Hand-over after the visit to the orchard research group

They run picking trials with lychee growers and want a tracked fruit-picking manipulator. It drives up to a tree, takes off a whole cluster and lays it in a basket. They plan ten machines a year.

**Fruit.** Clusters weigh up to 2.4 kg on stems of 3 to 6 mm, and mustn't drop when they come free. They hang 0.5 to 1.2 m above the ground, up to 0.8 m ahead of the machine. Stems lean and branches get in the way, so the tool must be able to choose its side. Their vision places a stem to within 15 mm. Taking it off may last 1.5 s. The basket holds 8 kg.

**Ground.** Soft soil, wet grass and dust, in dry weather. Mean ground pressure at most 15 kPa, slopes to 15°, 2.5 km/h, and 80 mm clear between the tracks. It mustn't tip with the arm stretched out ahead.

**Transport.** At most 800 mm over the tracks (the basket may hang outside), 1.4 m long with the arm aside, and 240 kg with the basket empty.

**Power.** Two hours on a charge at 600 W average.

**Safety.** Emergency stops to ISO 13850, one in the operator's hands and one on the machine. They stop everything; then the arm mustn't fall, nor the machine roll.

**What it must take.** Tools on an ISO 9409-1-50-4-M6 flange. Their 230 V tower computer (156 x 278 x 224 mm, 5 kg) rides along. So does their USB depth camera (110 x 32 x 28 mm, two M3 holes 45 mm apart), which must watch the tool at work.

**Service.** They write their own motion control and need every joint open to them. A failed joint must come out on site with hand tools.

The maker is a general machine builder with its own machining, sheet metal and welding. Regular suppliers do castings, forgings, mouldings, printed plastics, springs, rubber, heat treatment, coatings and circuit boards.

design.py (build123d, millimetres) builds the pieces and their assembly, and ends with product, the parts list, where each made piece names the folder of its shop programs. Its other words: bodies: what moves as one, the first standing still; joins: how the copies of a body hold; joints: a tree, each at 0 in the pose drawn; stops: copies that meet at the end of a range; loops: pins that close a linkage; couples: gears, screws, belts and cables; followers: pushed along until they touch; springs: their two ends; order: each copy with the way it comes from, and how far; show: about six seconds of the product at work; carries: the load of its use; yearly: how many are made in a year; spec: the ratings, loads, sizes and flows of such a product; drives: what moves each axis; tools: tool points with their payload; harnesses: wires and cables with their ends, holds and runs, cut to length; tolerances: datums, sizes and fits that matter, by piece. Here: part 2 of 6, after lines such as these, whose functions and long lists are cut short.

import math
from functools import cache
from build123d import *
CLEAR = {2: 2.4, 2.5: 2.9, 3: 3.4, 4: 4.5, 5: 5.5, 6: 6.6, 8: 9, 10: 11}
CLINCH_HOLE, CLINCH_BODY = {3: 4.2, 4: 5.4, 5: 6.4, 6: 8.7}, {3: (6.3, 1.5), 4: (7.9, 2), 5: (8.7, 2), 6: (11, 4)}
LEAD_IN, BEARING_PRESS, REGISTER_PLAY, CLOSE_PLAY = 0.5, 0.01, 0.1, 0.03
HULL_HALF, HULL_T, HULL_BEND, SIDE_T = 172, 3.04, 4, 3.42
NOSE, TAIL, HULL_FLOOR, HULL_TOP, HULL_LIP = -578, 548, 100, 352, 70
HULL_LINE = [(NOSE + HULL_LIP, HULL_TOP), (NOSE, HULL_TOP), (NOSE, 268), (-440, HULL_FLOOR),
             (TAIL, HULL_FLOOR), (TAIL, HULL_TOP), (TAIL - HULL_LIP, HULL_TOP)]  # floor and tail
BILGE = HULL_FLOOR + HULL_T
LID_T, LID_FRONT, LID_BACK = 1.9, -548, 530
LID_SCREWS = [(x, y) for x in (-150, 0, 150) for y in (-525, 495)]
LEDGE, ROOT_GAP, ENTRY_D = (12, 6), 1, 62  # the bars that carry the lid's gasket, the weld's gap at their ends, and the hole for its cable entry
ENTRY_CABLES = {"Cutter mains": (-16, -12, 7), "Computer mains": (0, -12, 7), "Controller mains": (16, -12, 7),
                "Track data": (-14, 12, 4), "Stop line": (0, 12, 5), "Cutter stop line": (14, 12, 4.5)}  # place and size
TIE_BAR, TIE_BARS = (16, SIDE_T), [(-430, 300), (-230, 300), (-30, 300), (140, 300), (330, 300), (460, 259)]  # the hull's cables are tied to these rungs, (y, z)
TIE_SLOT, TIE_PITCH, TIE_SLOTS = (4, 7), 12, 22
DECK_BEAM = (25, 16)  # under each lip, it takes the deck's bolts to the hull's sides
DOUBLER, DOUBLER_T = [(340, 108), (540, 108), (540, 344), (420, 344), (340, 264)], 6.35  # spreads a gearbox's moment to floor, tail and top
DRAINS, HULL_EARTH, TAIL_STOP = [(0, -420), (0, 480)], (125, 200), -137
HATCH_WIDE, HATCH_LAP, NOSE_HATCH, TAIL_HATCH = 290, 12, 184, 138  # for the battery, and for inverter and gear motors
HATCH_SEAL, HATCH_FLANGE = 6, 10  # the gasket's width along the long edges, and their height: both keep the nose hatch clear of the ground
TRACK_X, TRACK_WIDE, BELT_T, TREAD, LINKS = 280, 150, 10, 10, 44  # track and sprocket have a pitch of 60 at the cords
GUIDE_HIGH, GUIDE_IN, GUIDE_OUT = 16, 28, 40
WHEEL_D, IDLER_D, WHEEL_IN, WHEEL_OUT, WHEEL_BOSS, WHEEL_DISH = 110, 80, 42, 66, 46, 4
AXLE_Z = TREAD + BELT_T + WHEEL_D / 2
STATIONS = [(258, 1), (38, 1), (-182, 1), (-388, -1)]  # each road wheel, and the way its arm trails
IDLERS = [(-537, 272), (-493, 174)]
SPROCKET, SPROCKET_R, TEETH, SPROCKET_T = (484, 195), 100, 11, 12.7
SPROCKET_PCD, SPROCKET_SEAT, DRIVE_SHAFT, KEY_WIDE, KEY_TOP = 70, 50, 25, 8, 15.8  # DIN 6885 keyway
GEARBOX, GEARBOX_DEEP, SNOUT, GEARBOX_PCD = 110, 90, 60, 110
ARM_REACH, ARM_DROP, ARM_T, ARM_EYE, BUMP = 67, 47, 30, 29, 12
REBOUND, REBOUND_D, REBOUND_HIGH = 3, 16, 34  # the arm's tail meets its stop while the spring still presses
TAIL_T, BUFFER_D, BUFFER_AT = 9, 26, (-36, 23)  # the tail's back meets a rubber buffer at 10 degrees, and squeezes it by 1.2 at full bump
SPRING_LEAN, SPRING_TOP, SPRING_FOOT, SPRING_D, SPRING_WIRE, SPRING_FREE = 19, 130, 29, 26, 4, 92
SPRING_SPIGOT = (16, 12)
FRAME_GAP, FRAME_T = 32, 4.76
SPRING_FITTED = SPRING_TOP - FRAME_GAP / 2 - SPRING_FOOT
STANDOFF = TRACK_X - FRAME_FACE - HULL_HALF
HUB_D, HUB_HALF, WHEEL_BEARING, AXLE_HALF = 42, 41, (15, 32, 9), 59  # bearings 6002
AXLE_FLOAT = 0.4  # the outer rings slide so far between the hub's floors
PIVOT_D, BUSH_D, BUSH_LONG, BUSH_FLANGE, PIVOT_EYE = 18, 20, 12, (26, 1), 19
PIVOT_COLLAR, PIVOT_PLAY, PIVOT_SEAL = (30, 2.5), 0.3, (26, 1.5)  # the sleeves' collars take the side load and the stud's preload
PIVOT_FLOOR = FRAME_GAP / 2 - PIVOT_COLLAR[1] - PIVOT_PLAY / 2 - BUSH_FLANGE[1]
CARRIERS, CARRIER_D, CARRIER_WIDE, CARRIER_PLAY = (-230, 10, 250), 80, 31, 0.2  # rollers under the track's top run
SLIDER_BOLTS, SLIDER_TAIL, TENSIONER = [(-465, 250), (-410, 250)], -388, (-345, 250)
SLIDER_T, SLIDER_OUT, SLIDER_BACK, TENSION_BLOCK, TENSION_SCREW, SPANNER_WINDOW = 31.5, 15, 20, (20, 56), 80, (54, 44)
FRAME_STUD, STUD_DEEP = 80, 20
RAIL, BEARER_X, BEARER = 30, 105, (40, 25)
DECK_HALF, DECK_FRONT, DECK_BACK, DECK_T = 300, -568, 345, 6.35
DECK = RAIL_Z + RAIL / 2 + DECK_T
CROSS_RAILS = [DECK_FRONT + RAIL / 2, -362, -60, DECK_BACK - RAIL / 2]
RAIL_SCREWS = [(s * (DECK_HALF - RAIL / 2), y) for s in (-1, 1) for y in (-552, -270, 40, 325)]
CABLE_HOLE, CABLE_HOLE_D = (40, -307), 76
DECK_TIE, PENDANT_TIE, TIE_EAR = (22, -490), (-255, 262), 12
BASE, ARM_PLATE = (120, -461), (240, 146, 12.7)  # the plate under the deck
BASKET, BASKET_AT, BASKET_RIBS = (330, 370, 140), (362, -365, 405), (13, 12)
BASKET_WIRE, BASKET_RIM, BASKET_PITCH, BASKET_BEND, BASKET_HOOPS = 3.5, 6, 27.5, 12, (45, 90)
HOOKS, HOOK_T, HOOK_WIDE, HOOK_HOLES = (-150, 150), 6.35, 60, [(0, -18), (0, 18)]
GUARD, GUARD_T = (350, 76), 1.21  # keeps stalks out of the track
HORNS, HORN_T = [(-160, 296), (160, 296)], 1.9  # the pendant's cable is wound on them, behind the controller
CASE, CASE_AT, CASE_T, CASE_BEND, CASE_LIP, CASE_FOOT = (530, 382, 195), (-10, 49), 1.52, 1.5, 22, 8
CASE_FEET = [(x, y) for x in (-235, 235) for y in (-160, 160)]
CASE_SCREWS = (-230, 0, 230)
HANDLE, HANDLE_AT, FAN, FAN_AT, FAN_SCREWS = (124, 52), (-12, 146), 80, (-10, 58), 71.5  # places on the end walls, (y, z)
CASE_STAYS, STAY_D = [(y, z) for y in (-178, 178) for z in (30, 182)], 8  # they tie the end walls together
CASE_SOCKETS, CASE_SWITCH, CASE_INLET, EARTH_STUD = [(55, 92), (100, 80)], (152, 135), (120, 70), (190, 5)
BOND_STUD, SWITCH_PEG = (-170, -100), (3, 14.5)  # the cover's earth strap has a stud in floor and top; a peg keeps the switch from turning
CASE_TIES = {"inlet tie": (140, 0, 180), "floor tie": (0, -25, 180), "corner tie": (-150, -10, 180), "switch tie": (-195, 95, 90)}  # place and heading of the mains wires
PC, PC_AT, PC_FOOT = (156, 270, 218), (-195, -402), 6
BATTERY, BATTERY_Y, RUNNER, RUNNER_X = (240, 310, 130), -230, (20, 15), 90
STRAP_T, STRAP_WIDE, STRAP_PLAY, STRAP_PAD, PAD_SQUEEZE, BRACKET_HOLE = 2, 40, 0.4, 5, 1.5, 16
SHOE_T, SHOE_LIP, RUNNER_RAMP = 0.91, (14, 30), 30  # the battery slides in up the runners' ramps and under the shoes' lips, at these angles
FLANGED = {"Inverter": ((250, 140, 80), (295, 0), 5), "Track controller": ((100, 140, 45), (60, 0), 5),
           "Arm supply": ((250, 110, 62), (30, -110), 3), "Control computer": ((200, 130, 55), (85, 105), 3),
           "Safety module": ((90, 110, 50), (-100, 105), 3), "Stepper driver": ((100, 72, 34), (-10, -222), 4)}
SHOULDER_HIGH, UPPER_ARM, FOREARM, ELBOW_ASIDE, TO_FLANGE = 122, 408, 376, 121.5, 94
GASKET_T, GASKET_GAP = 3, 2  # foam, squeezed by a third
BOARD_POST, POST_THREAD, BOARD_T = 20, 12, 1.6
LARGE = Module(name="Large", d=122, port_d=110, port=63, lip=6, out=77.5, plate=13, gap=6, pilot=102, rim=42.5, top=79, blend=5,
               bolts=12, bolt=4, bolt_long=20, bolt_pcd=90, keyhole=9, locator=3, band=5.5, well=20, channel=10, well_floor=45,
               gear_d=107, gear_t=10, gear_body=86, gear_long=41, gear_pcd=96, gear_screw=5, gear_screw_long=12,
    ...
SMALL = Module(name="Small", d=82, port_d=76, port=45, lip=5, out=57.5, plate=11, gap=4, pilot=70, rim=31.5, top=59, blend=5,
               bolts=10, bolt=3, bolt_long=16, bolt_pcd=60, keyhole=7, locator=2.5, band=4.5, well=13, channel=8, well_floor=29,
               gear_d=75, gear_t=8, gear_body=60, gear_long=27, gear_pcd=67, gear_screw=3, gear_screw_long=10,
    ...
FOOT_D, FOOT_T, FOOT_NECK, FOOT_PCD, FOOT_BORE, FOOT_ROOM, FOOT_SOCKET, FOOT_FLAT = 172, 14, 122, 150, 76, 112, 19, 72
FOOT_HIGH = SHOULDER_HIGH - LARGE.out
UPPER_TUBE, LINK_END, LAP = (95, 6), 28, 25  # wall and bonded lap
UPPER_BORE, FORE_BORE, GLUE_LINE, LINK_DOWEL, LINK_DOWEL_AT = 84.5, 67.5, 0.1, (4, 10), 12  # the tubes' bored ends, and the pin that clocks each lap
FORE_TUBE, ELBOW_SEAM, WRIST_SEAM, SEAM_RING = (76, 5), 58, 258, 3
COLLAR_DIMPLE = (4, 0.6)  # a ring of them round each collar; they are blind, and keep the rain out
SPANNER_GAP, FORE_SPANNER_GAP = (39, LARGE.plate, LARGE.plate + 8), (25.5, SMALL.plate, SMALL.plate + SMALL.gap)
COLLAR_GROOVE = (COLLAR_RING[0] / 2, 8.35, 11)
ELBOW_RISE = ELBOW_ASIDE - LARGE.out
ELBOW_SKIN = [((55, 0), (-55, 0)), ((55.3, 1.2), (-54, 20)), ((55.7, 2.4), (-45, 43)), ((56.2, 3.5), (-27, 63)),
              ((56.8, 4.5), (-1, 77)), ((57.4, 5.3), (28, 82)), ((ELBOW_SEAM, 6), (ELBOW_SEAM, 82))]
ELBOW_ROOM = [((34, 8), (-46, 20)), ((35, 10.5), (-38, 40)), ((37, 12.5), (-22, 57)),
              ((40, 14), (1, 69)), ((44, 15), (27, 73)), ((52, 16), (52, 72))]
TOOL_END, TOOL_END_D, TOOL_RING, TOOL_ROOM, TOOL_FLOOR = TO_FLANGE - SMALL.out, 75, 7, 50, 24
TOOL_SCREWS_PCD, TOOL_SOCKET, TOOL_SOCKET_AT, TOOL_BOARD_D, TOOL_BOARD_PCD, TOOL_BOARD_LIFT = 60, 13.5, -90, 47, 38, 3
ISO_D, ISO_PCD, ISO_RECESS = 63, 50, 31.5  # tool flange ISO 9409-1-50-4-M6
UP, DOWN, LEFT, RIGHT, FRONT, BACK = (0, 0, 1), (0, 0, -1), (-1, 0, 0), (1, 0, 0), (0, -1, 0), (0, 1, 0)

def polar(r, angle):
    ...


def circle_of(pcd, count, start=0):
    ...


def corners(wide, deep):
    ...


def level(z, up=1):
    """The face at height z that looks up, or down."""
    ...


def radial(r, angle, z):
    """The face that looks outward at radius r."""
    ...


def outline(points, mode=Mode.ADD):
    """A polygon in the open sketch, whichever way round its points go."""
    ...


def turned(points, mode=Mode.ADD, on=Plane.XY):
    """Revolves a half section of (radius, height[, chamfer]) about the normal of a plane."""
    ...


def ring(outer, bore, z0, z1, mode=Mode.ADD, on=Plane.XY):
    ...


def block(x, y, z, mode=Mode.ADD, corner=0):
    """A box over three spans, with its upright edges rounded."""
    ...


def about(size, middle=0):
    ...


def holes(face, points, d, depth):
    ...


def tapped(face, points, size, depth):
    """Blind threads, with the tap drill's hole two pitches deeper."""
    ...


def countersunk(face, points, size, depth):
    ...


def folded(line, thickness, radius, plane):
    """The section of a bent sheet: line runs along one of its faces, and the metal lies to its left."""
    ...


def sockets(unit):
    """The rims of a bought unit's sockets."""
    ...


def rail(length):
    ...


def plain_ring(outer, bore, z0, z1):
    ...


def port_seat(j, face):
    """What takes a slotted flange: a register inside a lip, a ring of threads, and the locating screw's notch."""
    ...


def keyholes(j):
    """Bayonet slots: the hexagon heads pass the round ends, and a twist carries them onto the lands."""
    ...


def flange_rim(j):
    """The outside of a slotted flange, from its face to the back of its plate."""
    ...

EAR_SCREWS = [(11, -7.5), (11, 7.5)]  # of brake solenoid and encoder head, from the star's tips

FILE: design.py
def make_encoder_head():
    """Reads both rings across a gap of 0.5"""
    with BuildPart() as part:
        block((0.5, 6), about(10), (0, 15.5))
        block((6, 17.5), about(10), (0, 8))
        block((8, 14), about(20), (0, 2))
        holes(level(2), EAR_SCREWS, CLEAR[2], 2)
    return part.part


# ================================================================ arm: foot, links and tool end
def foot_section():
    top = FOOT_HIGH + LARGE.lip
    return [(FOOT_ROOM / 2, 0, 1), (FOOT_D / 2, 0, 1), (FOOT_D / 2, FOOT_T), (FOOT_FLAT + 2, 32), (FOOT_NECK / 2, 34), (FOOT_NECK / 2, top, 2),
            (LARGE.pilot / 2, top, LEAD_IN), (LARGE.pilot / 2, FOOT_HIGH), (FOOT_BORE / 2, FOOT_HIGH, 1), (FOOT_BORE / 2, 27, 1), (FOOT_ROOM / 2, 27)]


def make_foot():
    with BuildPart() as foot:
        turned(foot_section())
        port_seat(LARGE, level(FOOT_HIGH))
        with BuildSketch(level(FOOT_T)):
            with PolarLocations(FOOT_PCD / 2 + 10, 4, 45):
                SlotCenterToCenter(20, 20)
        extrude(amount=25, mode=Mode.SUBTRACT)
        holes(level(FOOT_T), circle_of(FOOT_PCD, 4, 45), CLEAR[8], FOOT_T)
        with BuildSketch(radial(FOOT_FLAT, -90, FOOT_SOCKET)):
            with Locations((10, 0)):
                SlotCenterToCenter(20, 28)
        extrude(amount=20, mode=Mode.SUBTRACT)
        holes(radial(FOOT_FLAT, -90, FOOT_SOCKET), [(0, 0)], 16, 18)
    return foot.part


def grooved(r, floor, z0, z1):
    return [(r, z0), (floor, z0), (floor, z1), (r, z1)]


def dowel_hole(face):
    holes(face, [(0, 0)], LINK_DOWEL[0], LINK_DOWEL[1] + 5)


def link_tube(tube, bore, z0, z1, dowels):
    """A tube whose ends are bored for the spigots."""
    outer, inner = tube[0] / 2, tube[0] / 2 - tube[1]
    with BuildPart() as part:
        turned([(bore / 2, z0, 1), (outer, z0), (outer, z1), (bore / 2, z1, 1), *grooved(bore / 2, inner, z1 - LAP - 1, z0 + LAP + 1)])
        for face in dowels:
            dowel_hole(face)
    return part.part


UPPER_TUBE_END = UPPER_ARM - 2 * LARGE.port - LINK_END
UPPER_DOWELS = [radial(UPPER_TUBE[0] / 2, 0, z) for z in (LINK_END + LINK_DOWEL_AT, UPPER_TUBE_END - LINK_DOWEL_AT)]
FORE_DOWELS = [radial(FORE_TUBE[0] / 2, 90, z) for z in (ELBOW_SEAM + LINK_DOWEL_AT, WRIST_SEAM - LINK_DOWEL_AT)]


def link_end_section():
    j, seat = LARGE, (UPPER_BORE - GLUE_LINE) / 2
    return [(33, 0, 1), *flange_rim(j)[:-1], *grooved(j.flange_d / 2, *COLLAR_GROOVE), *grooved(j.flange_d / 2, *SPANNER_GAP), (j.flange_d / 2, LINK_END - 3),
            (UPPER_TUBE[0] / 2, LINK_END), (seat, LINK_END), (seat, LINK_END + LAP, 1), (35, LINK_END + LAP, 1), (35, LINK_END), (33, LINK_END - 2)]


def make_upper_arm_end():
    with BuildPart() as end:
        turned(link_end_section())
        keyholes(LARGE)
        dowel_hole(UPPER_DOWELS[0])
    return end.part


def make_upper_arm_tube():
    return link_tube(UPPER_TUBE, UPPER_BORE, LINK_END, UPPER_TUBE_END, UPPER_DOWELS)


COLLAR_DIMPLES = [radial(LARGE.port_d / 2 + 1, (k + 0.5) * 360 / LARGE.bolts, LINK_END - 6) for k in range(LARGE.bolts)]


def make_upper_arm_collar():
    """Slides back along the tube for the spanner; pushed over the gap, it stays there on an O-ring."""
    j = LARGE
    with BuildPart() as collar:
        turned([(j.flange_d / 2 + 0.1, j.lip, 0.8), (j.port_d / 2 + 1, j.lip, 0.5), (j.port_d / 2 + 1, LINK_END - 2), (UPPER_TUBE[0] / 2 + 2, LINK_END + 2.5),
                (UPPER_TUBE[0] / 2 + 0.3, LINK_END + 2.5), (UPPER_TUBE[0] / 2 + 0.3, LINK_END + 0.4), (j.flange_d / 2 + 0.1, LINK_END - 2.5)])
        d, deep = COLLAR_DIMPLE
        for face in COLLAR_DIMPLES:
            turned([(0, 0), (d / 2, 0), (d / 2, -deep), (0, -deep - 0.3 * d)], Mode.SUBTRACT, face)
    return collar.part


def bend_through(rows):
    """Lofts the elbow's round sections. The forearm leaves toward -x, and the bend lies under z = 0."""
    sections = []
    for inner, outer in rows:
        a, b = Vector(-inner[0], 0, -inner[1]), Vector(-outer[0], 0, -outer[1])
        with BuildSketch(Plane((a + b) / 2, a - b, (a - b).cross(Vector(BACK)))) as section:
            Circle((a - b).length / 2)
        sections.append(section.sketch)
    loft(sections)


ELBOW_MOUTH = Plane((-ELBOW_SEAM, 0, -ELBOW_RISE), UP, LEFT)
FORE_SEAT, FORE_END = FORE_BORE - GLUE_LINE, FOREARM - SMALL.port - WRIST_SEAM


@cache
def elbow_room(reach=1):
    """The cored way through the elbow, which runs on past both mouths by reach."""
    with BuildPart() as room:
        bend_through(ELBOW_ROOM)
        ring(62, 0, -21, LARGE.lip + reach)
        ring(52, 0, -14, LAP + reach, on=ELBOW_MOUTH)
    return room.part


def make_elbow():
    with BuildPart() as elbow:
        bend_through(ELBOW_SKIN)
        ring(LARGE.port_d, 0, 0, LARGE.lip, on=Plane((0, 0, 0), LEFT, UP))
        turned([(0, 0), (FORE_SEAT / 2, 0), (FORE_SEAT / 2, LAP), (0, LAP)], on=ELBOW_MOUTH)
        add(elbow_room(), mode=Mode.SUBTRACT)
        port_seat(LARGE, Plane.XY)
        dowel_hole(Plane(Location(ELBOW_MOUTH) * Location(radial(FORE_TUBE[0] / 2, 0, LINK_DOWEL_AT))))
    return elbow.part


def make_forearm_tube():
    return link_tube(FORE_TUBE, FORE_BORE, ELBOW_SEAM + SEAM_RING, WRIST_SEAM - SEAM_RING, FORE_DOWELS)


def make_seam_ring():
    return plain_ring(FORE_TUBE[0] + 0.6, FORE_SEAT + 0.1, 0, SEAM_RING)


def forearm_end_section():
    j, seam, r = SMALL, FORE_END, FORE_TUBE[0] / 2
    return [(20, 0, 1), *flange_rim(j), *grooved(r, *FORE_SPANNER_GAP)[1:], (r, seam), (FORE_SEAT / 2, seam),
            (FORE_SEAT / 2, seam + LAP, LEAD_IN), (28, seam + LAP, LEAD_IN), (28, 28), (20, 20)]


def make_forearm_end():
    with BuildPart() as end:
        turned(forearm_end_section())
        keyholes(SMALL)
        dowel_hole(radial(FORE_TUBE[0] / 2, 180, FORE_END + LINK_DOWEL_AT))
    return end.part


TOOL_SCREWS = circle_of(TOOL_SCREWS_PCD, SMALL.bolts)


def tool_ring_section():
    j = SMALL
    return [(TOOL_ROOM / 2, 0, LEAD_IN), (j.pilot / 2, 0), (j.pilot / 2, j.lip, LEAD_IN), (TOOL_END_D / 2, j.lip, 0.3),
            (TOOL_END_D / 2, -TOOL_RING, 0.4), (TOOL_ROOM / 2, -TOOL_RING)]


def make_tool_end_ring():
    with BuildPart() as part:
        turned(tool_ring_section())
        port_seat(SMALL, Plane.XY)
        countersunk(Plane.XY, TOOL_SCREWS, 3, TOOL_RING)
    return part.part


def tool_flange_section():
    return [(0, -TOOL_FLOOR), (TOOL_ROOM / 2, -TOOL_FLOOR), (TOOL_ROOM / 2, -TOOL_RING), (TOOL_END_D / 2, -TOOL_RING, 0.4), (TOOL_END_D / 2, 6.5 - TOOL_END, 1.5),
            (ISO_D / 2, 6.5 - TOOL_END), (ISO_D / 2, -TOOL_END, LEAD_IN), (ISO_RECESS / 2, -TOOL_END), (ISO_RECESS / 2, 5 - TOOL_END), (0, 5 - TOOL_END)]


def make_tool_flange():
    face, side = level(-TOOL_END, -1), radial(TOOL_END_D / 2, TOOL_SOCKET_AT, -TOOL_SOCKET)
    with BuildPart() as part:
        turned(tool_flange_section())
        tapped(face, circle_of(ISO_PCD, 4, 45), 6, 8)
        holes(face, [(ISO_PCD / 2, 0)], 6, 7)
        tapped(level(-TOOL_RING), TOOL_SCREWS, 3, 6)
        tapped(level(-TOOL_FLOOR), circle_of(TOOL_BOARD_PCD, 2, 160), 2.5, 4.5)
        holes(side, [(0, 0)], 11, 1)
        holes(side, [(0, 0)], 8, 14)
    return part.part


def make_tool_board():
    with BuildPart() as part:
        with BuildSketch():
            Circle(TOOL_BOARD_D / 2)
            with PolarLocations(TOOL_BOARD_PCD / 2, 2, 160):
                Circle(1.35, mode=Mode.SUBTRACT)
        extrude(amount=BOARD_T)
    return part.part


def make_tool_socket():
    """An eight-pin M8 socket under its knurled dust cap."""
    with BuildPart() as part:
        turned([(0, -7), (4, -7), (4, 0), (5.2, 0), (5.2, 2), (5.6, 2), (5.6, 11, 0.6), (0, 11)])
        with BuildSketch(level(2)):
            with PolarLocations(5.6, 24, 7.5):
                Rectangle(0.6, 0.6, rotation=45)
        extrude(amount=9, mode=Mode.SUBTRACT)
    return part.part


def make_panel_socket():
    with BuildPart() as part:
        turned([(0, -9), (8, -9), (8, 0), (11, 0), (11, 3), (8, 3), (8, 11), (0, 11)])
    return part.part


def make_angled_plug():
    """Its cable leaves toward +x."""
    with BuildPart() as part:
        turned([(8, 3), (12, 3, 1), (12, 17, 1), (10, 17), (10, 44, 3), (0, 44), (0, 11), (8, 11)])
        turned([(0, 0), (8.5, 0), (8.5, 18), (7, 24), (0, 24)], on=Plane((0, 0, 32), UP, RIGHT))
    return part.part


# ================================================================ carrier; flat pieces lie with the product's y and z as their x and y
def pivot_of(station):
    return station[0] - station[1] * ARM_REACH, AXLE_Z + ARM_DROP


def along_spring(station, distance):
    """A point on a spring's axis, that far from its wheel's axle."""
    up, back = polar(distance, SPRING_LEAN)
    return station[0] + station[1] * back, AXLE_Z + up


FRAME_BOLTS = [*map(pivot_of, STATIONS), *[along_spring(s, SPRING_TOP) for s in STATIONS]]
REBOUND_STOPS = [(y, z + REBOUND_HIGH) for y, z in map(pivot_of, STATIONS)]
BUFFERS = [(pivot_of(s)[0] + s[1] * BUFFER_AT[0], pivot_of(s)[1] + BUFFER_AT[1]) for s in STATIONS[:-1]]  # the two front arms share one
TENSIONER_BOLTS = [(TENSIONER[0], TENSIONER[1] + s * 19) for s in (-1, 1)]
GEARBOX_SCREWS = [(SPROCKET[0] + y, SPROCKET[1] + z) for y, z in circle_of(GEARBOX_PCD, 4, 45)]
POWER_BOX_Z, POWER_BOX_SCREWS, CHARGE_SOCKET = 300, corners(190, 30), 55
KNUCKLE, KEEL = (Vector(0, *point) for point in HULL_LINE[2:4])
HATCHES = {"Nose hatch": (Plane((KNUCKLE + KEEL) / 2, RIGHT, (KEEL - KNUCKLE).cross(Vector(RIGHT))), NOSE_HATCH),
           "Tail hatch": (Plane((0, TAIL, 193), RIGHT, BACK), TAIL_HATCH)}


def hatch_screws(high):
    return [(s * (HATCH_WIDE / 2 + HATCH_LAP), k * (high / 2 - 10)) for s in (-1, 1) for k in (-1, 0, 1)]


def flange_screws(unit, placed=True):
    (wide, deep, _), (x0, y0), _ = FLANGED[unit]
    return [(x + x0 * placed, y + y0 * placed) for x, y in corners(wide + 16, deep - 24)]


def make_hull_tub():
    with BuildPart() as tub:
        extrude(folded(HULL_LINE, HULL_T, HULL_BEND, Plane.YZ), HULL_HALF - SIDE_T, both=True)
        for face, points, size in TUB_NUTS:
            holes(face, points, CLINCH_HOLE[size], HULL_T)
        for face, high in HATCHES.values():
            with BuildSketch(face):
                RectangleRounded(HATCH_WIDE, high, 8)
            extrude(amount=-HULL_T, mode=Mode.SUBTRACT)
        holes(level(BILGE), STRAP_SCREWS, 6.5, HULL_T)
        holes(level(BILGE), [HULL_EARTH], 4, HULL_T)
        holes(level(BILGE), DRAINS, 8, HULL_T)
        tail = Plane((0, TAIL, POWER_BOX_Z), RIGHT, BACK)
        holes(tail, POWER_BOX_SCREWS, CLEAR[5], HULL_T)
        holes(tail, [(0, 0)], 38, HULL_T)
        holes(tail, [(CHARGE_SOCKET, 0)], 26, HULL_T)
        holes(tail, [(TAIL_STOP, 0)], 16.3, HULL_T)
        holes(level(HULL_TOP), LID_SCREWS, 6.5, HULL_T)
        holes(level(HULL_TOP), BEARER_BOLTS, 10, HULL_T)
    return tub.part


HATCH_LONG = HATCH_WIDE + 3.5 * HATCH_LAP


def hatch(high):
    """Its long edges are turned up, so that they press the gasket between the screws"""
    y = high / 2 + HATCH_SEAL + 4
    with BuildPart() as cover:
        extrude(folded([(-y, HATCH_FLANGE), (-y, 0), (y, 0), (y, HATCH_FLANGE)], LID_T, 2, Plane.YZ), HATCH_LONG / 2, both=True)
        holes(level(LID_T), hatch_screws(high), 6, LID_T)
    return cover.part


def hatch_gasket(high):
    with BuildPart() as gasket:
        block(about(HATCH_LONG), about(high + 2 * HATCH_SEAL), (0, GASKET_T), corner=4)
        block(about(HATCH_WIDE), about(high), (0, GASKET_T), Mode.SUBTRACT, 8)
        holes(level(GASKET_T), hatch_screws(high), 10, GASKET_T)
    return gasket.part


def make_nose_gasket():
    return hatch_gasket(NOSE_HATCH)


def make_tail_gasket():
    return hatch_gasket(TAIL_HATCH)


def make_gasket_spacer():
    return plain_ring(10, 5.3, 0, GASKET_GAP)


HOLD_X, HOLD_Y = about(2 * (HULL_HALF - SIDE_T)), (NOSE + HULL_LIP, TAIL - HULL_LIP)  # the opening under the lid


def make_side_ledge():
    with BuildPart() as ledge:
        block(about(LEDGE[0]), (HOLD_Y[0] + ROOT_GAP, HOLD_Y[1] - ROOT_GAP), about(LEDGE[1]))
    return ledge.part


def make_end_ledge():
    with BuildPart() as ledge:
        block(about(LEDGE[0]), about(2 * (HOLD_X[1] - LEDGE[0] - ROOT_GAP)), about(LEDGE[1]))
    return ledge.part


def make_lid_gasket():
    inset = lambda by: [(a + by, b - by) for a, b in (HOLD_X, HOLD_Y)]
    with BuildPart() as gasket:
        block(*inset(1), (0, GASKET_T), corner=3)
        block(*inset(LEDGE[0] - 1), (0, GASKET_T), Mode.SUBTRACT, 3)
    return gasket.part


def make_nose_hatch():
    return hatch(NOSE_HATCH)


def make_tail_hatch():
    return hatch(TAIL_HATCH)


def make_cable_entry():
    """A split rubber plug that seals round each cable, and stands clear of the water on the lid"""
    r = ENTRY_D / 2
    with BuildPart() as part:
        turned([(0, -3), (r + 1.5, -3, 1.5), (r + 1.5, 0), (r, 0), (r, LID_T), (r + 3, LID_T), (r + 3, 10, 2), (0, 10)])
        for x, y, d in ENTRY_CABLES.values():
            holes(level(10), [(x, y)], d, 13)
    return part.part


def make_deck_grommet():
    r, top = CABLE_HOLE_D / 2, DECK_T + 2.5
    with BuildPart() as part:
        turned([(r - 3, -2.5, 1), (r + 1.8, -2.5, 1), (r + 1.8, 0), (r, 0), (r, DECK_T), (r + 1.8, DECK_T), (r + 1.8, top, 1), (r - 3, top, 1)])
    return part.part


def make_hull_side():
    with BuildPart() as side:
        with BuildSketch() as flat:
            outline(HULL_LINE[1:-1])
            fillet(flat.vertices(), HULL_BEND + HULL_T)
        extrude(amount=SIDE_T)
        holes(level(SIDE_T), FRAME_BOLTS, 16.2, SIDE_T)
        holes(level(SIDE_T), [SPROCKET], SNOUT + 0.4, SIDE_T)
        holes(level(SIDE_T), GEARBOX_SCREWS, CLEAR[8], SIDE_T)
        with BuildSketch():  # the rungs are pushed through, and welded from outside
            with Locations(*[(y, z + 0.2) for y, z in TIE_BARS]):
                Rectangle(TIE_BAR[0] + 0.4, TIE_BAR[1] + 0.4)
        extrude(amount=SIDE_T, mode=Mode.SUBTRACT)
    return side.part


def make_gearbox_doubler():
    with BuildPart() as plate:
        with BuildSketch() as flat:
            outline(DOUBLER)
            fillet(flat.vertices(), 15)
        extrude(amount=DOUBLER_T)
        holes(level(DOUBLER_T), [SPROCKET], SNOUT + 2, DOUBLER_T)
        holes(level(DOUBLER_T), GEARBOX_SCREWS, CLEAR[8], DOUBLER_T)
    return plate.part


def make_tie_bar():
    with BuildPart() as bar:  # a tie goes round the bridge between two slots
        with BuildSketch():
            Rectangle(2 * (HULL_HALF - ROOT_GAP), TIE_BAR[0])
            with GridLocations(TIE_PITCH, 0, TIE_SLOTS, 1):
                RectangleRounded(*TIE_SLOT, 1, mode=Mode.SUBTRACT)
        extrude(amount=TIE_BAR[1])
    return bar.part


def deck_beam(hole):
    wide, high = DECK_BEAM
    with BuildPart() as beam:
        block(about(2 * HOLD_X[1]), about(wide), about(high))
        holes(level(high / 2), [(-BEARER_X, 0), (BEARER_X, 0)], hole, high)
        tapped(level(high / 2), [(x, 0) for x, _ in LID_SCREWS[::2]], 5, 10)
    return beam.part


def make_front_deck_beam():
    return deck_beam(CLEAR[8])


def make_rear_deck_beam():
    return deck_beam(8)


BEARER_BOLTS = [(s * BEARER_X, y) for s in (-1, 1) for y in (LID_SCREWS[0][1], LID_SCREWS[1][1])]


def make_hull_lid():
    with BuildPart() as lid:
        block(about(2 * HULL_HALF), (LID_FRONT, LID_BACK), (0, LID_T), corner=6)
        holes(level(LID_T), LID_SCREWS, 6, LID_T)
        holes(level(LID_T), BEARER_BOLTS, 10, LID_T)
        holes(level(LID_T), [CABLE_HOLE], ENTRY_D, LID_T)
    return lid.part


def make_frame_standoff():
    with BuildPart() as standoff:
        turned([(0, -3), (8, -3, LEAD_IN), (8, 0), (12.5, 0), (12.5, STANDOFF, LEAD_IN), (0, STANDOFF)])
        tapped(level(STANDOFF), [(0, 0)], 10, STUD_DEEP + 3)
    return standoff.part


def make_track_frame():
    lobes = [pivot_of(s)[0] for s in STATIONS]
    edge = [(-494, 282), (-494, 226), (-452, 212), (-446, 168), (-362, 156), (lobes[3] - 17, 94), (lobes[3] + 17, 94), (sum(lobes[2:]) / 2, 140)]
    for y in lobes[2::-1]:
        edge += [(y - 72, 165)] * (y != lobes[2]) + [(y - 17, 94), (y + 17, 94), (y + 42, 165)]
    edge += [(350, 165), (400, SPROCKET[1] - 60), (SPROCKET[0] + 40, SPROCKET[1] - 60), (SPROCKET[0] + 64, SPROCKET[1]), (SPROCKET[0] + 40, SPROCKET[1] + 60)]
    with BuildPart() as plate:
        with BuildSketch() as flat:
            outline(edge + [(300, 274), (-300, 284)])
            fillet(flat.vertices(), 10)
            with Locations(*[(y + (SLIDER_BACK - SLIDER_OUT) / 2, z) for y, z in SLIDER_BOLTS]):
                SlotCenterToCenter(SLIDER_BACK + SLIDER_OUT, CLEAR[8], mode=Mode.SUBTRACT)
            with Locations((TENSIONER[0] + 10 + SPANNER_WINDOW[0] / 2, TENSIONER[1])):  # a spanner reaches the tensioning screw and its nut from the side
                RectangleRounded(*SPANNER_WINDOW, 6, mode=Mode.SUBTRACT)
            with Locations(*[(y + 2, 188) for y in lobes[:3]], (384, 182)):
                SlotOverall(34, 16, rotation=35, mode=Mode.SUBTRACT)
        extrude(amount=FRAME_T)
        holes(level(FRAME_T), FRAME_BOLTS, CLEAR[10], FRAME_T)
        holes(level(FRAME_T), FRAME_SCREWS + [(y + dy, z) for y in lobes[:3] for dy, z in ((62, 204), (-42, 202))], CLEAR[8], FRAME_T)
        holes(level(FRAME_T), [SPROCKET], SNOUT + 2, FRAME_T)
    return plate.part


ARM_HUB = (ARM_REACH, -ARM_DROP)
ARM_SEAT = Plane((*ARM_HUB, 0), UP, (*polar(1, 90 - SPRING_LEAN), 0)).offset(SPRING_FOOT + 3)


def waist(a, ra, b, rb):
    """The four-sided figure between two circles' outer tangents."""
    way = math.degrees(math.atan2(b[1] - a[1], b[0] - a[0]))
    lean = math.degrees(math.acos((ra - rb) / math.dist(a, b)))
    return [(c[0] + polar(r, way + s * lean)[0], c[1] + polar(r, way + s * lean)[1]) for c, r, s in ((a, ra, -1), (b, rb, -1), (b, rb, 1), (a, ra, 1))]


def carrier_centre(y):
    """The middle of a roller that touches the top run from below."""
    (y0, z0), (y1, z1) = waist(SPROCKET, SPROCKET_R - CARRIER_D / 2, IDLERS[0], (IDLER_D - CARRIER_D) / 2)[:2]
    return y, round(z0 + (z1 - z0) * (y - y0) / (y1 - y0), 2)


CARRIER_PINS = [carrier_centre(y) for y in CARRIERS]
FRAME_SCREWS = TENSIONER_BOLTS + REBOUND_STOPS + BUFFERS + CARRIER_PINS


def lever(a, ra, b, rb):
    outline(waist(a, ra, b, rb))
    for centre, r in ((a, ra), (b, rb)):
        with Locations(centre):
            Circle(r)


def make_swing_arm():
    pad = [(Pos(*ARM_HUB) * Rot(0, 0, -SPRING_LEAN) * Pos(x, y)).position for x, y in ((ARM_EYE, 0), (ARM_EYE, SPRING_FOOT + 3), (-62, SPRING_FOOT + 3), (-30, 0))]
    with BuildPart() as arm:
        with BuildSketch() as flat:
            lever((0, 0), PIVOT_EYE, ARM_HUB, ARM_EYE)
            outline([(p.X, p.Y) for p in pad])
            fillet(flat.vertices().sort_by_distance(pad[1])[0], 12)
            with Locations(Rot(0, 0, REBOUND) * Pos(-(REBOUND_D + TAIL_T) / 2, REBOUND_HIGH / 2 + 1)):  # the tail
                SlotCenterToCenter(REBOUND_HIGH + 2, TAIL_T, rotation=90)
            for root in ((-REBOUND_D / 2, 17, 0), (-REBOUND_D / 2 - TAIL_T, 8, 0)):
                fillet(flat.vertices().sort_by_distance(root)[0], 9.5)
        extrude(amount=ARM_T / 2, both=True)
        Hole(BUSH_D / 2)
        for up in (1, -1):
            holes(level(up * ARM_T / 2, up), [(0, 0)], PIVOT_COLLAR[0] + 1, ARM_T / 2 - PIVOT_FLOOR)
        with Locations(ARM_HUB):
            Hole(HUB_D / 2)
        holes(ARM_SEAT, [(0, 0)], SPRING_D + 1, 3)
    return arm.part


def make_pivot_bush():
    face = PIVOT_FLOOR + BUSH_FLANGE[1]
    with BuildPart() as bush:
        ring(BUSH_D + 0.04, PIVOT_D, face - BUSH_LONG, face)
        ring(BUSH_FLANGE[0], PIVOT_D, PIVOT_FLOOR, face)
    return bush.part


def make_pivot_sleeve():
    """One goes into each side of an arm, and the stud clamps the two end to end"""
    r, collar, half = PIVOT_D / 2 - 0.03, PIVOT_COLLAR[0] / 2, FRAME_GAP / 2
    with BuildPart() as sleeve:
        turned([(5.25, 0), (r, 0, 0.3), (r, half - PIVOT_COLLAR[1]), (collar, half - PIVOT_COLLAR[1]), (collar, half, 0.3), (5.25, half)])
    return sleeve.part


def make_rebound_stop():
    with BuildPart() as stop:
        r, half = REBOUND_D / 2, FRAME_GAP / 2
        turned([(4, -half), (r, -half, LEAD_IN), (r, half, LEAD_IN), (4, half)])
    return stop.part


def make_bump_buffer():
    return plain_ring(BUFFER_D, REBOUND_D, *about(FRAME_GAP - 0.4))


def make_carrier_roller():
    bore, half = (REBOUND_D + CARRIER_PLAY) / 2, CARRIER_WIDE / 2
    side = [(CARRIER_D / 2, half - 1, 1), (13, half - 1), (12, half), (bore, half, LEAD_IN)]
    with BuildPart() as roller:
        turned(side + [(r, -z, *cut) for r, z, *cut in side[::-1]])
    return roller.part


def spring_spigot():
    r, tip = SPRING_SPIGOT[0] / 2, FRAME_GAP / 2 + SPRING_SPIGOT[1]
    return [(r, FRAME_GAP / 2), (r, tip, 2), (0, tip)]


def make_spring_seat():
    with BuildPart() as seat:
        Box(FRAME_GAP, FRAME_GAP, FRAME_GAP)
        turned([(0, FRAME_GAP / 2), *spring_spigot()])
        holes(radial(FRAME_GAP / 2, 0, 0), [(0, 0)], 10.5, FRAME_GAP)
    return seat.part


def make_suspension_spring():
    return plain_ring(SPRING_D, SPRING_D - 2 * SPRING_WIRE, 0, SPRING_FITTED)


AXLE_SHOULDER = HUB_HALF - WHEEL_BEARING[2]


def make_wheel_hub():
    """Its middle is 0.08 tight in the eye; its ends pass freely."""
    free, tight, seat, floor = HUB_D / 2 - 0.2, HUB_D / 2 + 0.04, WHEEL_BEARING[1] / 2, AXLE_SHOULDER - AXLE_FLOAT / 2
    half = [(tight, FRAME_GAP / 2), (free, FRAME_GAP / 2 + 2), (free, HUB_HALF, 1), (seat, HUB_HALF, LEAD_IN), (seat, floor), (12.5, floor)]
    with BuildPart() as hub:
        turned(half + [(r, -z, *cut) for r, z, *cut in half[::-1]])
    return hub.part


def make_wheel_axle():
    """The wheels' screws clamp the inner rings against its shoulders"""
    seat, stub = (WHEEL_BEARING[0] + BEARING_PRESS) / 2, WHEEL_BEARING[0] / 2 - 0.01
    half = [(9.5, AXLE_SHOULDER), (seat, AXLE_SHOULDER), (seat, HUB_HALF - 0.5), (stub, HUB_HALF), (stub, AXLE_HALF, LEAD_IN), (0, AXLE_HALF)]
    with BuildPart() as axle:
        turned(half + [(r, -z, *cut) for r, z, *cut in half[::-1]])
        for up in (1, -1):
            tapped(level(up * AXLE_HALF, up), [(0, 0)], 8, 17)
    return axle.part


WHEEL_WEB = AXLE_HALF + 7


def wheel_section(d):
    bore = WHEEL_BEARING[0] / 2 + 0.02
    return [(bore, HUB_HALF, LEAD_IN), (10, HUB_HALF), (10, WHEEL_IN), (d / 2, WHEEL_IN, 2), (d / 2, WHEEL_OUT, 2), (WHEEL_BOSS / 2, WHEEL_OUT),
            (WHEEL_BOSS / 2, WHEEL_WEB + 9, 2), (12, WHEEL_WEB + 9, 1), (12, WHEEL_WEB), (4.5, WHEEL_WEB), (4.5, AXLE_HALF + 1), (bore, AXLE_HALF + 1)]


def wheel(d):
    with BuildPart() as part:
        turned(wheel_section(d))
        ring(d - 18, WHEEL_BOSS, WHEEL_OUT - WHEEL_DISH, WHEEL_OUT, Mode.SUBTRACT)
    return part.part


def make_road_wheel():
    return wheel(WHEEL_D)


def make_idler_wheel():
    return wheel(IDLER_D)


def make_idler_slider():
    """Carries both idlers between the track frames; its origin is the upper idler."""
    lower, *bolts = [(y - IDLERS[0][0], z - IDLERS[0][1]) for y, z in (IDLERS[1], *SLIDER_BOLTS)]
    tail = SLIDER_TAIL - IDLERS[0][0]
    with BuildPart() as slider:
        with BuildSketch() as flat:
            lever((0, 0), HUB_D / 2 + 6, lower, HUB_D / 2 + 6)
            with Locations((tail / 2 + 10, bolts[0][1])):
                RectangleRounded(tail - 20, 30, 4)
            fillet([v for v in flat.vertices() if abs(abs(v.Y - bolts[0][1]) - 15) < 0.01 and v.X < tail / 2], 9)
        extrude(amount=SLIDER_T / 2, both=True)
        with Locations((0, 0), lower):
            Hole(HUB_D / 2)
        with Locations(*bolts):
            Hole(CLEAR[8] / 2)
    return slider.part


def make_tension_block():
    with BuildPart() as part:
        Box(*TENSION_BLOCK, FRAME_GAP)
        holes(level(FRAME_GAP / 2), [(0, z - TENSIONER[1]) for _, z in TENSIONER_BOLTS], 8, FRAME_GAP)
        holes(radial(TENSION_BLOCK[0] / 2, 0, 0), [(0, 0)], 10, TENSION_BLOCK[0])
    return part.part

def make_sprocket():
    with BuildPart() as sprocket:
        with BuildSketch():
            Circle(SPROCKET_R)
            with PolarLocations(SPROCKET_R, TEETH):
                outline([(-3, -11), (11, -6, 1.5), (11, 6, 1.5), (-3, 11)])
            with PolarLocations(70, 6, 30):
                Circle(19, mode=Mode.SUBTRACT)
        extrude(amount=SPROCKET_T / 2, both=True)
        Hole(SPROCKET_SEAT / 2 + 0.2)
        with PolarLocations(SPROCKET_PCD / 2, 6):
            Hole(CLEAR[6] / 2)
    return sprocket.part


def sprocket_hub_section():
    face = -SPROCKET_T / 2
    return [(DRIVE_SHAFT / 2, -30, LEAD_IN), (SPROCKET_SEAT / 2, -30, 1), (SPROCKET_SEAT / 2, face - 8), (45, face - 8, 1), (45, face, LEAD_IN),
            (SPROCKET_SEAT / 2, face), (SPROCKET_SEAT / 2, 12, 1), (DRIVE_SHAFT / 2, 12)]


def make_sprocket_hub():
    with BuildPart() as hub:
        turned(sprocket_hub_section())
        block((0, KEY_TOP), about(KEY_WIDE), (-30, 12), Mode.SUBTRACT)
        holes(level(-SPROCKET_T / 2), circle_of(SPROCKET_PCD, 6), 6, 8)
    return hub.part


def make_shaft_washer():
    return plain_ring(34, 11, 0, 3)


def make_gearmotor():
    """A bevel gearbox with its motor and brake lying forward; z = 0 is the face on the hull's side"""
    with BuildPart() as unit:
        block(about(GEARBOX), about(GEARBOX), (-GEARBOX_DEEP, 0), corner=14)
        ring(SNOUT, 0, 0, TRACK_X - 33 - HULL_HALF + SIDE_T)
        turned([(0, 0), (43, 0), (43, 150), (38, 150), (38, 195, 5), (0, 195)], on=Plane((-GEARBOX / 2, 0, -GEARBOX_DEEP / 2), UP, LEFT))
        holes(level(90), [(0, 0)], 32.1, 150)
        ring(70.1, 0, -40.05, -19.95, Mode.SUBTRACT)
        holes(Plane.XY, circle_of(GEARBOX_PCD, 4, 45), 8, 18)
    return unit.part


def make_drive_shaft():
    """The gearmotor's output with its key; z = 0 is the middle of the track"""
    face = HULL_HALF - SIDE_T - TRACK_X
    with BuildPart() as shaft:
        turned([(0, face - 58), (16, face - 58), (16, face - 40), (35, face - 40), (35, face - 20), (16, face - 20), (16, -30),
                (DRIVE_SHAFT / 2 - 0.01, -30), (DRIVE_SHAFT / 2 - 0.01, 11, 1), (0, 11)])
        block((0, KEY_TOP - 0.3), about(KEY_WIDE - 0.04), (-26, 8))
        holes(level(11), [(0, 0)], 10, 24)
    return shaft.part


TRACK_WHEELS = [(SPROCKET, SPROCKET_R), *[(at, IDLER_D / 2) for at in IDLERS], *[((STATIONS[k][0], AXLE_Z), WHEEL_D / 2) for k in (-1, 0)]]


def track_loop(out):
    """The line that runs so far outside the wheels, from the sprocket's rearmost point."""
    spans = [waist(a, ra + out, b, rb + out)[:2] for (a, ra), (b, rb) in zip(TRACK_WHEELS, TRACK_WHEELS[1:] + TRACK_WHEELS[:1])]
    start = (SPROCKET[0] + SPROCKET_R + out, SPROCKET[1])
    edges, here = [], start
    with BuildLine():
        for (_, r), (leave, meet) in zip(TRACK_WHEELS, spans):
            edges += [RadiusArc(here, leave, -r - out), Line(leave, meet)]
            here = meet
        edges.append(RadiusArc(here, start, -SPROCKET_R - out))
    return [e.edge() for e in edges]


def track_links(share):
    """A place in each link, that share of a pitch past its sprocket hole: x along the cords, y inward."""
    edges, places = track_loop(BELT_T / 2), []
    pitch = sum(e.length for e in edges) / LINKS
    for k in range(LINKS):
        left, n = (k + share) * pitch, 0
        while left > edges[n].length:
            left, n = left - edges[n].length, n + 1
        u = left / edges[n].length
        places.append(Location(Plane(edges[n] @ u, edges[n] % u, UP)))
    return places


def make_track():
    half = TRACK_WIDE / 2 - 2
    bar = [(-2, -half), (12, -half), (5, -30), (5, 30), (12, half), (-2, half), (-10, 30), (-10, -30)]
    lozenges = [[(-15, s * 66), (-3, s * 68), (13, s * 34), (10, s * 18), (-2, s * 22)] for s in (-1, 1)]
    lugs = []
    for shapes in ([bar], lozenges):
        with BuildPart() as lug:
            with BuildSketch(Plane.XZ):
                for shape in shapes:
                    outline(shape)
            extrude(amount=BELT_T / 2 + TREAD)
            for side in (-1, 1):
                with BuildSketch(level(side * GUIDE_IN)):
                    outline([(-13, 1), (13, 1), (4, BELT_T / 2 + GUIDE_HIGH), (-4, BELT_T / 2 + GUIDE_HIGH)])
                extrude(amount=side * (GUIDE_OUT - GUIDE_IN))
        lugs.append(lug.part)
    with BuildPart() as track:
        with BuildSketch():
            make_face(track_loop(BELT_T))
            make_face(track_loop(0), mode=Mode.SUBTRACT)
        extrude(amount=TRACK_WIDE / 2, both=True)
        with Locations(*track_links(0)):
            Box(28, 2 * BELT_T, 22, mode=Mode.SUBTRACT)
        add([solid.moved(at) for k, at in enumerate(track_links(0.5)) for solid in lugs[k % 2].solids()])
        split(bisect_by=Plane.XZ, keep=Keep.BOTTOM)  # the ground flattens the lugs under the end wheels
    return track.part


STRAP_FOOT = BATTERY[0] / 2 + 26
STRAP_HIGH = RUNNER[1] + BATTERY[2] + SHOE_T + STRAP_PAD - PAD_SQUEEZE
STRAP_HALF = [(BATTERY[0] / 2 + STRAP_PLAY, STRAP_HIGH), (BATTERY[0] / 2 + STRAP_PLAY, 0), (STRAP_FOOT + 10, 0)]
STRAP_LINE = [(-x, z) for x, z in STRAP_HALF[::-1]] + STRAP_HALF
STRAP_SCREWS = [(x, BATTERY_Y + y) for x, y in corners(2 * STRAP_FOOT, 160)]
BATTERY_STOPS = [(x, BATTERY_Y + y) for x, y in corners(110, BATTERY[1] + 2 * BRACKET_HOLE)]
RUNNER_HOLES = [(0, -120), (0, 120)]
RUNNER_SCREWS = [(s * RUNNER_X, BATTERY_Y + y) for s in (-1, 1) for _, y in RUNNER_HOLES]
HULL_UNITS, UNIT_RUNNER, UNIT_RUNNER_HOLES = ("Inverter", "Track controller"), (-12, 442), [(0, 60), (0, 380)]
UNIT_RUNNER_X = flange_screws("Inverter")[1][1]
RUNNER_SCREWS += [(s * UNIT_RUNNER_X, y) for s in (-1, 1) for _, y in UNIT_RUNNER_HOLES]
# Clinch nuts: the face from which their screws come, their places, their size
TUB_NUTS = [(level(BILGE), BATTERY_STOPS, 4), (level(BILGE), RUNNER_SCREWS, 5), *[(face, hatch_screws(high), 5) for face, high in HATCHES.values()]]


def make_battery():
    with BuildPart() as battery:
        block(about(BATTERY[0]), about(BATTERY[1]), (0, BATTERY[2]))
        fillet(battery.edges(), 5)
        front = -BATTERY[1] / 2
        extrude(folded([(-45, front), (-45, front - 32), (45, front - 32), (45, front)], 6, 6, level(60)), 16, dir=UP)  # its handle
        sockets("Battery")
    return battery.part


def make_battery_runner():
    with BuildPart() as runner:
        (front, back), (low, high) = about(BATTERY[1]), about(RUNNER[1])
        with BuildSketch(Plane.YZ):
            outline([(front - RUNNER[1] / math.tan(math.radians(RUNNER_RAMP)), low), (back, low), (back, high), (front, high)])
        extrude(amount=RUNNER[0] / 2, both=True)
        countersunk(level(RUNNER[1] / 2), RUNNER_HOLES, 5, RUNNER[1])
    return runner.part


def make_unit_runner():
    """Holds the inverter and the track controller clear of the bilge"""
    with BuildPart() as runner:
        block(about(RUNNER[0]), UNIT_RUNNER, about(RUNNER[1]))
        countersunk(level(RUNNER[1] / 2), UNIT_RUNNER_HOLES, 5, RUNNER[1])
        holes(level(RUNNER[1] / 2), [(0, y) for unit in HULL_UNITS for y, _ in flange_screws(unit)[::2]], 5, RUNNER[1])
    return runner.part


def make_battery_strap():
    with BuildPart() as strap:
        extrude(folded(STRAP_LINE, STRAP_T, 1.5 * STRAP_T, Plane.XZ), STRAP_WIDE / 2, both=True)
        holes(level(STRAP_T), [(-STRAP_FOOT, 0), (STRAP_FOOT, 0)], CLINCH_HOLE[5], STRAP_T)
    return strap.part


def make_battery_pad():
    with BuildPart() as pad:
        block(about(BATTERY[0] / 2), about(STRAP_WIDE), (0, STRAP_PAD))
    return pad.part


def make_battery_shoe():
    """Faces a pad, so that the battery lifts the slackened strap and slides on steel"""
    y, (out, up) = STRAP_WIDE / 2 + 4, polar(*SHOE_LIP)
    with BuildPart() as shoe:
        extrude(folded([(-y - out, up), (-y, 0), (y, 0), (y + out, up)], SHOE_T, 1.5, Plane.YZ), BATTERY[0] / 4, both=True)
    return shoe.part


def make_flanged_unit(unit):
    """An electric unit in a ribbed case with two screw flanges."""
    (wide, deep, high), _, screw = FLANGED[unit]
    with BuildPart() as case:
        block(about(wide), about(deep), (0, high), corner=3)
        block(about(wide + 30), about(deep), (0, 2), corner=3)
        with Locations(*[(s * wide / 2, 0, z) for s in (-1, 1) for z in range(12, high - 4, 8)]):
            Box(4, deep, 3, mode=Mode.SUBTRACT)
        holes(level(2), flange_screws(unit, False), CLEAR[screw], 2)
        sockets(unit)
    return case.part


def make_inverter():
    with BuildPart() as case:
        add(make_flanged_unit("Inverter"))
        block((120, 131), about(36), (12, 36), corner=2)  # its residual current breaker, which faces the tail hatch
    return case.part


def make_tail_stop_switch():
    with BuildPart() as switch:
        add(make_stop_collar())
        ring(16, 0, -28, 0)
    return switch.part


def make_power_box():
    """Isolator, fuses and the stop contactor; the knob and the capped charging socket stand out through the tail"""
    with BuildPart() as box:
        block(about(210), (-70, 0), about(56))
        ring(36, 0, 0, 12, on=Plane((0, 0, 0), RIGHT, BACK))
        block(about(8), (12, 26), about(32))
        ring(24, 0, 0, 10, on=Plane((CHARGE_SOCKET, 0, 0), RIGHT, BACK))
        holes(Plane((0, 0, 0), RIGHT, BACK), POWER_BOX_SCREWS, 5, 10)
        sockets("Power box")
    return box.part


# ================================================================ deck and basket
FOOT_BOLTS = [(BASE[0] + x, BASE[1] + y) for x, y in circle_of(FOOT_PCD, 4, 45)]
PLATE_SCREWS = corners(ARM_PLATE[0] - 24, ARM_PLATE[1] - 30)
DECK_BOLTS = [(s * BEARER_X, y) for s in (-1, 1) for y in CROSS_RAILS]
TIE_SCREWS = [(DECK_TIE[0] - TIE_EAR, DECK_TIE[1]), (PENDANT_TIE[0], PENDANT_TIE[1] + TIE_EAR)]
HOOKS_AT = [(DECK_HALF - RAIL / 2, BASKET_AT[1] + y) for y in HOOKS]
HOOK_SCREWS = [(x, y + dy) for x, y in HOOKS_AT for _, dy in HOOK_HOLES]
HORN_HOLES = [(-14, -9), (-14, 9)]
HORN_SCREWS = [(x + math.copysign(1, x) * dx, y + dy) for x, y in HORNS for dx, dy in HORN_HOLES]
PC_BRACKETS = [(PC_AT[0] + PC[0] / 2, PC_AT[1] + y) for y in (-60, 90)]


def make_deck_bearer():
    wide, high = BEARER
    with BuildPart() as bearer:
        block(about(wide), (DECK_FRONT + 2, LID_BACK - 20), about(high))
        tapped(level(high / 2), [(0, y) for y in CROSS_RAILS], 6, 16)
        tapped(Plane((0, 0, -high / 2), LEFT, DOWN), [(0, BEARER_BOLTS[0][1])], 8, 17)
        holes(level(high / 2), [(0, BEARER_BOLTS[1][1])], 10, high)
    return bearer.part


def make_side_rail():
    with BuildPart() as part:
        rail(DECK_BACK - DECK_FRONT)
    return part.part


def make_cross_rail():
    with BuildPart() as part:
        rail(2 * (DECK_HALF - RAIL) - 0.6)
        holes(level(RAIL / 2), [(-BEARER_X, 0), (BEARER_X, 0)], CLEAR[6], RAIL)
    return part.part


def make_deck_plate():
    top = level(DECK_T)
    with BuildPart() as plate:
        block(about(2 * DECK_HALF), (DECK_FRONT, DECK_BACK), (0, DECK_T), corner=3)
        holes(top, [CABLE_HOLE], CABLE_HOLE_D, DECK_T)
        holes(top, FOOT_BOLTS, CLEAR[8], DECK_T)
        holes(top, DECK_BOLTS + RAIL_SCREWS + HOOK_SCREWS + [(BASE[0] + x, BASE[1] + y) for x, y in PLATE_SCREWS], 7, DECK_T)
        holes(top, [(CASE_AT[0] + x, CASE_AT[1] + y) for x, y in CASE_FEET], 5, DECK_T)
        holes(top, [(x + BRACKET_HOLE, y) for x, y in PC_BRACKETS] + flange_screws("Stepper driver") + TIE_SCREWS + HORN_SCREWS, 4, DECK_T)
    return plate.part


def make_arm_plate():
    with BuildPart() as plate:
        block(about(ARM_PLATE[0]), about(ARM_PLATE[1]), (0, ARM_PLATE[2]), corner=4)
        holes(level(ARM_PLATE[2]), circle_of(FOOT_PCD, 4, 45), 8, ARM_PLATE[2])
        holes(level(ARM_PLATE[2]), PLATE_SCREWS, 6, ARM_PLATE[2])
    return plate.part


def bent_wire(points, d):
    with BuildPart() as wire:
        with BuildLine() as path:
            FilletPolyline(*points, radius=BASKET_BEND)
        with BuildSketch(Plane(points[0], z_dir=Vector(points[1]) - Vector(points[0]))):
            Circle(d / 2)
        sweep(path=path.line)
    return wire.part


def hoop_line(d):
    """A hoop round the basket's ribs, welded shut in the middle of its outer side."""
    x, y = (BASKET[0] + BASKET_WIRE + d) / 2 - 0.02, (BASKET[1] + BASKET_WIRE + d) / 2 - 0.02
    return [(x, 0.1, 0), (x, y, 0), (-x, y, 0), (-x, -y, 0), (x, -y, 0), (x, -0.1, 0)]


def rib_line(span, depth):
    return [(-span / 2, 0, 2), (-span / 2, 0, -depth), (span / 2, 0, -depth), (span / 2, 0, 2)]


LONG_RIB, CROSS_RIB = rib_line(BASKET[0], BASKET[2]), rib_line(BASKET[1], BASKET[2] - BASKET_WIRE + 0.02)


def make_basket_rim():
    return bent_wire(hoop_line(BASKET_RIM), BASKET_RIM)


def make_basket_hoop():
    return bent_wire(hoop_line(BASKET_WIRE), BASKET_WIRE)


def make_basket_long_rib():
    return bent_wire(LONG_RIB, BASKET_WIRE)


def make_basket_cross_rib():
    return bent_wire(CROSS_RIB, BASKET_WIRE)


def make_basket_hook():
    """Screwed to the deck's edge at its origin, and welded to the basket's two upper hoops."""
    reach, high = BASKET_AT[0] - BASKET_RIM / 2 - HOOK_T - HOOK_SCREWS[0][0] + 0.02, BASKET_AT[2] - DECK - BASKET_HOOPS[0] - 8
    with BuildPart() as hook:
        extrude(folded([(-14, 0), (reach, 0), (reach, high)], HOOK_T, 8, Plane.XZ), HOOK_WIDE / 2, both=True)
        holes(level(HOOK_T), HOOK_HOLES, 7, HOOK_T)
    return hook.part


def make_basket_guard():
    with BuildPart() as guard:
        block(about(GUARD[0]), (0, GUARD[1]), (0, GUARD_T), corner=8)
    return guard.part


def make_cable_horn():
    with BuildPart() as horn:
        extrude(folded([(-24, 0), (0, 0), (0, 56), (45, 56)], HORN_T, 2, Plane.XZ), 20, both=True)
        holes(level(HORN_T), HORN_HOLES, 5, HORN_T)
    return horn.part


# ================================================================ controller, pendant, computer
CASE_INNER = CASE[1] / 2 - CASE_T
CASE_UNITS = ("Arm supply", "Control computer", "Safety module")
TRAY_NUTS = [point for unit in CASE_UNITS for point in flange_screws(unit)]
CASE_TIE_SCREWS = [(x + polar(TIE_EAR, heading - 90)[0], y + polar(TIE_EAR, heading - 90)[1]) for x, y, heading in CASE_TIES.values()]
FAN_SLOTS = [(x, 2 * math.sqrt(36 ** 2 - x * x)) for x in range(-30, 31, 10)]


def end_wall(side):
    """The face of an end wall of the controller that looks right, with the product's y and z as its x and y."""
    return Plane((side * CASE[0] / 2 + (CASE_T if side < 0 else 0), 0, 0), BACK, RIGHT)


def make_controller_tray():
    x, y, top, bend = CASE[0] / 2, CASE_INNER, CASE[2] - CASE_T - 0.3, CASE_T + CASE_BEND + 0.5
    with BuildPart() as tray:
        extrude(folded([(-x, top), (-x, 0), (x, 0), (x, top)], CASE_T, CASE_BEND, Plane.XZ), y - bend, both=True)
        extrude(folded([(-y, CASE_LIP), (-y, 0), (y, 0), (y, CASE_LIP)], CASE_T, CASE_BEND, Plane.YZ), x - bend, both=True)
        for side in (-1, 1):
            wall = end_wall(side)
            with BuildSketch(wall):  # above the bends the walls reach to the cover
                outline([(0.3 - y, 12), (y - 0.3, 12), (y - 0.3, top, 2), (0.3 - y, top, 2)])
            extrude(amount=-CASE_T)
            with BuildSketch(wall):
                with Locations(HANDLE_AT):
                    RectangleRounded(*HANDLE, 3)
                for along, long in FAN_SLOTS:
                    with Locations((FAN_AT[0] + along, FAN_AT[1])):
                        SlotOverall(long, 6, rotation=90)
            extrude(amount=-CASE_T, mode=Mode.SUBTRACT)
            holes(wall, [(FAN_AT[0] + a, FAN_AT[1] + b) for a, b in corners(FAN_SCREWS, FAN_SCREWS)] + CASE_STAYS, CLEAR[4], CASE_T)
            holes(Plane((0, side * y, 14), RIGHT, (0, side, 0)), [(a, 0) for a in CASE_SCREWS], CLINCH_HOLE[3], CASE_T)
        holes(end_wall(-1), [*CASE_SOCKETS, CASE_SWITCH], 16.3, CASE_T)
        holes(end_wall(-1), [(CASE_SWITCH[0], CASE_SWITCH[1] + SWITCH_PEG[1])], SWITCH_PEG[0] + 0.4, CASE_T)
        with BuildSketch(end_wall(1)):
            with Locations(CASE_INLET):
                Rectangle(84, 30)
        extrude(amount=-CASE_T, mode=Mode.SUBTRACT)
        holes(level(CASE_T), CASE_FEET, 6, CASE_T)
        holes(level(CASE_T), [EARTH_STUD, BOND_STUD], 4, CASE_T)
        holes(level(CASE_T), CASE_TIE_SCREWS, CLINCH_HOLE[4], CASE_T)
        holes(level(CASE_T), TRAY_NUTS, CLINCH_HOLE[3], CASE_T)
    return tray.part


def make_controller_cover():
    y = CASE[1] / 2
    with BuildPart() as cover:
        extrude(folded([(y, 2), (y, CASE[2]), (-y, CASE[2]), (-y, 2)], CASE_T, CASE_BEND, Plane.YZ), CASE[0] / 2 + 2, both=True)
        holes(Plane((0, y, 14), RIGHT, BACK), [(a, 0) for a in CASE_SCREWS], 4, CASE[1])
        holes(level(CASE[2]), [BOND_STUD], 4, CASE_T)
    return cover.part


def make_case_stay():
    half = CASE[0] / 2 - CASE_T
    with BuildPart() as stay:
        turned([(0, -half), (STAY_D / 2, -half, 0.3), (STAY_D / 2, half, 0.3), (0, half)])
        for up in (1, -1):
            tapped(level(up * half, up), [(0, 0)], 4, 9)
    return stay.part


def make_controller_foot():
    with BuildPart() as foot:
        turned([(2.75, 0), (11, 0), (13, CASE_FOOT), (2.75, CASE_FOOT)])
    return foot.part


def snap_in(wide, high, deep, rim):
    """A fitting that snaps into a window of the controller's wall, whose outer face is z = 0."""
    block(about(wide + 2 * rim), about(high + 2 * rim), (0, 3), corner=4)
    block(about(wide - 0.4), about(high - 0.4), (-deep, 0), corner=3)
    for side in (-1, 1):
        with BuildSketch(Plane.YZ) as barb:
            outline([(side * (high / 2 - 1), -CASE_T - 0.05), (side * (high / 2 + 0.4), -CASE_T - 0.05), (side * (high / 2 - 1), -8)])
        extrude(barb.sketch, 8, both=True)


def make_case_handle():
    with BuildPart() as handle:
        snap_in(*HANDLE, 20, 8)
        block(about(HANDLE[0] - 4), about(HANDLE[1] - 4), (-18, 3), Mode.SUBTRACT, 3)
        block(about(HANDLE[0]), (10, HANDLE[1] / 2), (0, 3))
    return handle.part


def make_inlet_panel():
    with BuildPart() as panel:
        snap_in(84, 30, 24, 4)
        block(about(76), about(26), (-24, -6), Mode.SUBTRACT)
        sockets("Inlet panel")
    return panel.part


def make_main_switch():
    with BuildPart() as switch:
        turned([(0, -22), (8, -22), (8, 0), (19, 0), (19, 4), (15, 4), (14, 14, 1), (0, 14)])
        block(about(26), about(6), (14, 22), corner=2)
        ring(SWITCH_PEG[0], 0, -CASE_T, 0, on=Plane((0, SWITCH_PEG[1], 0)))
    return switch.part
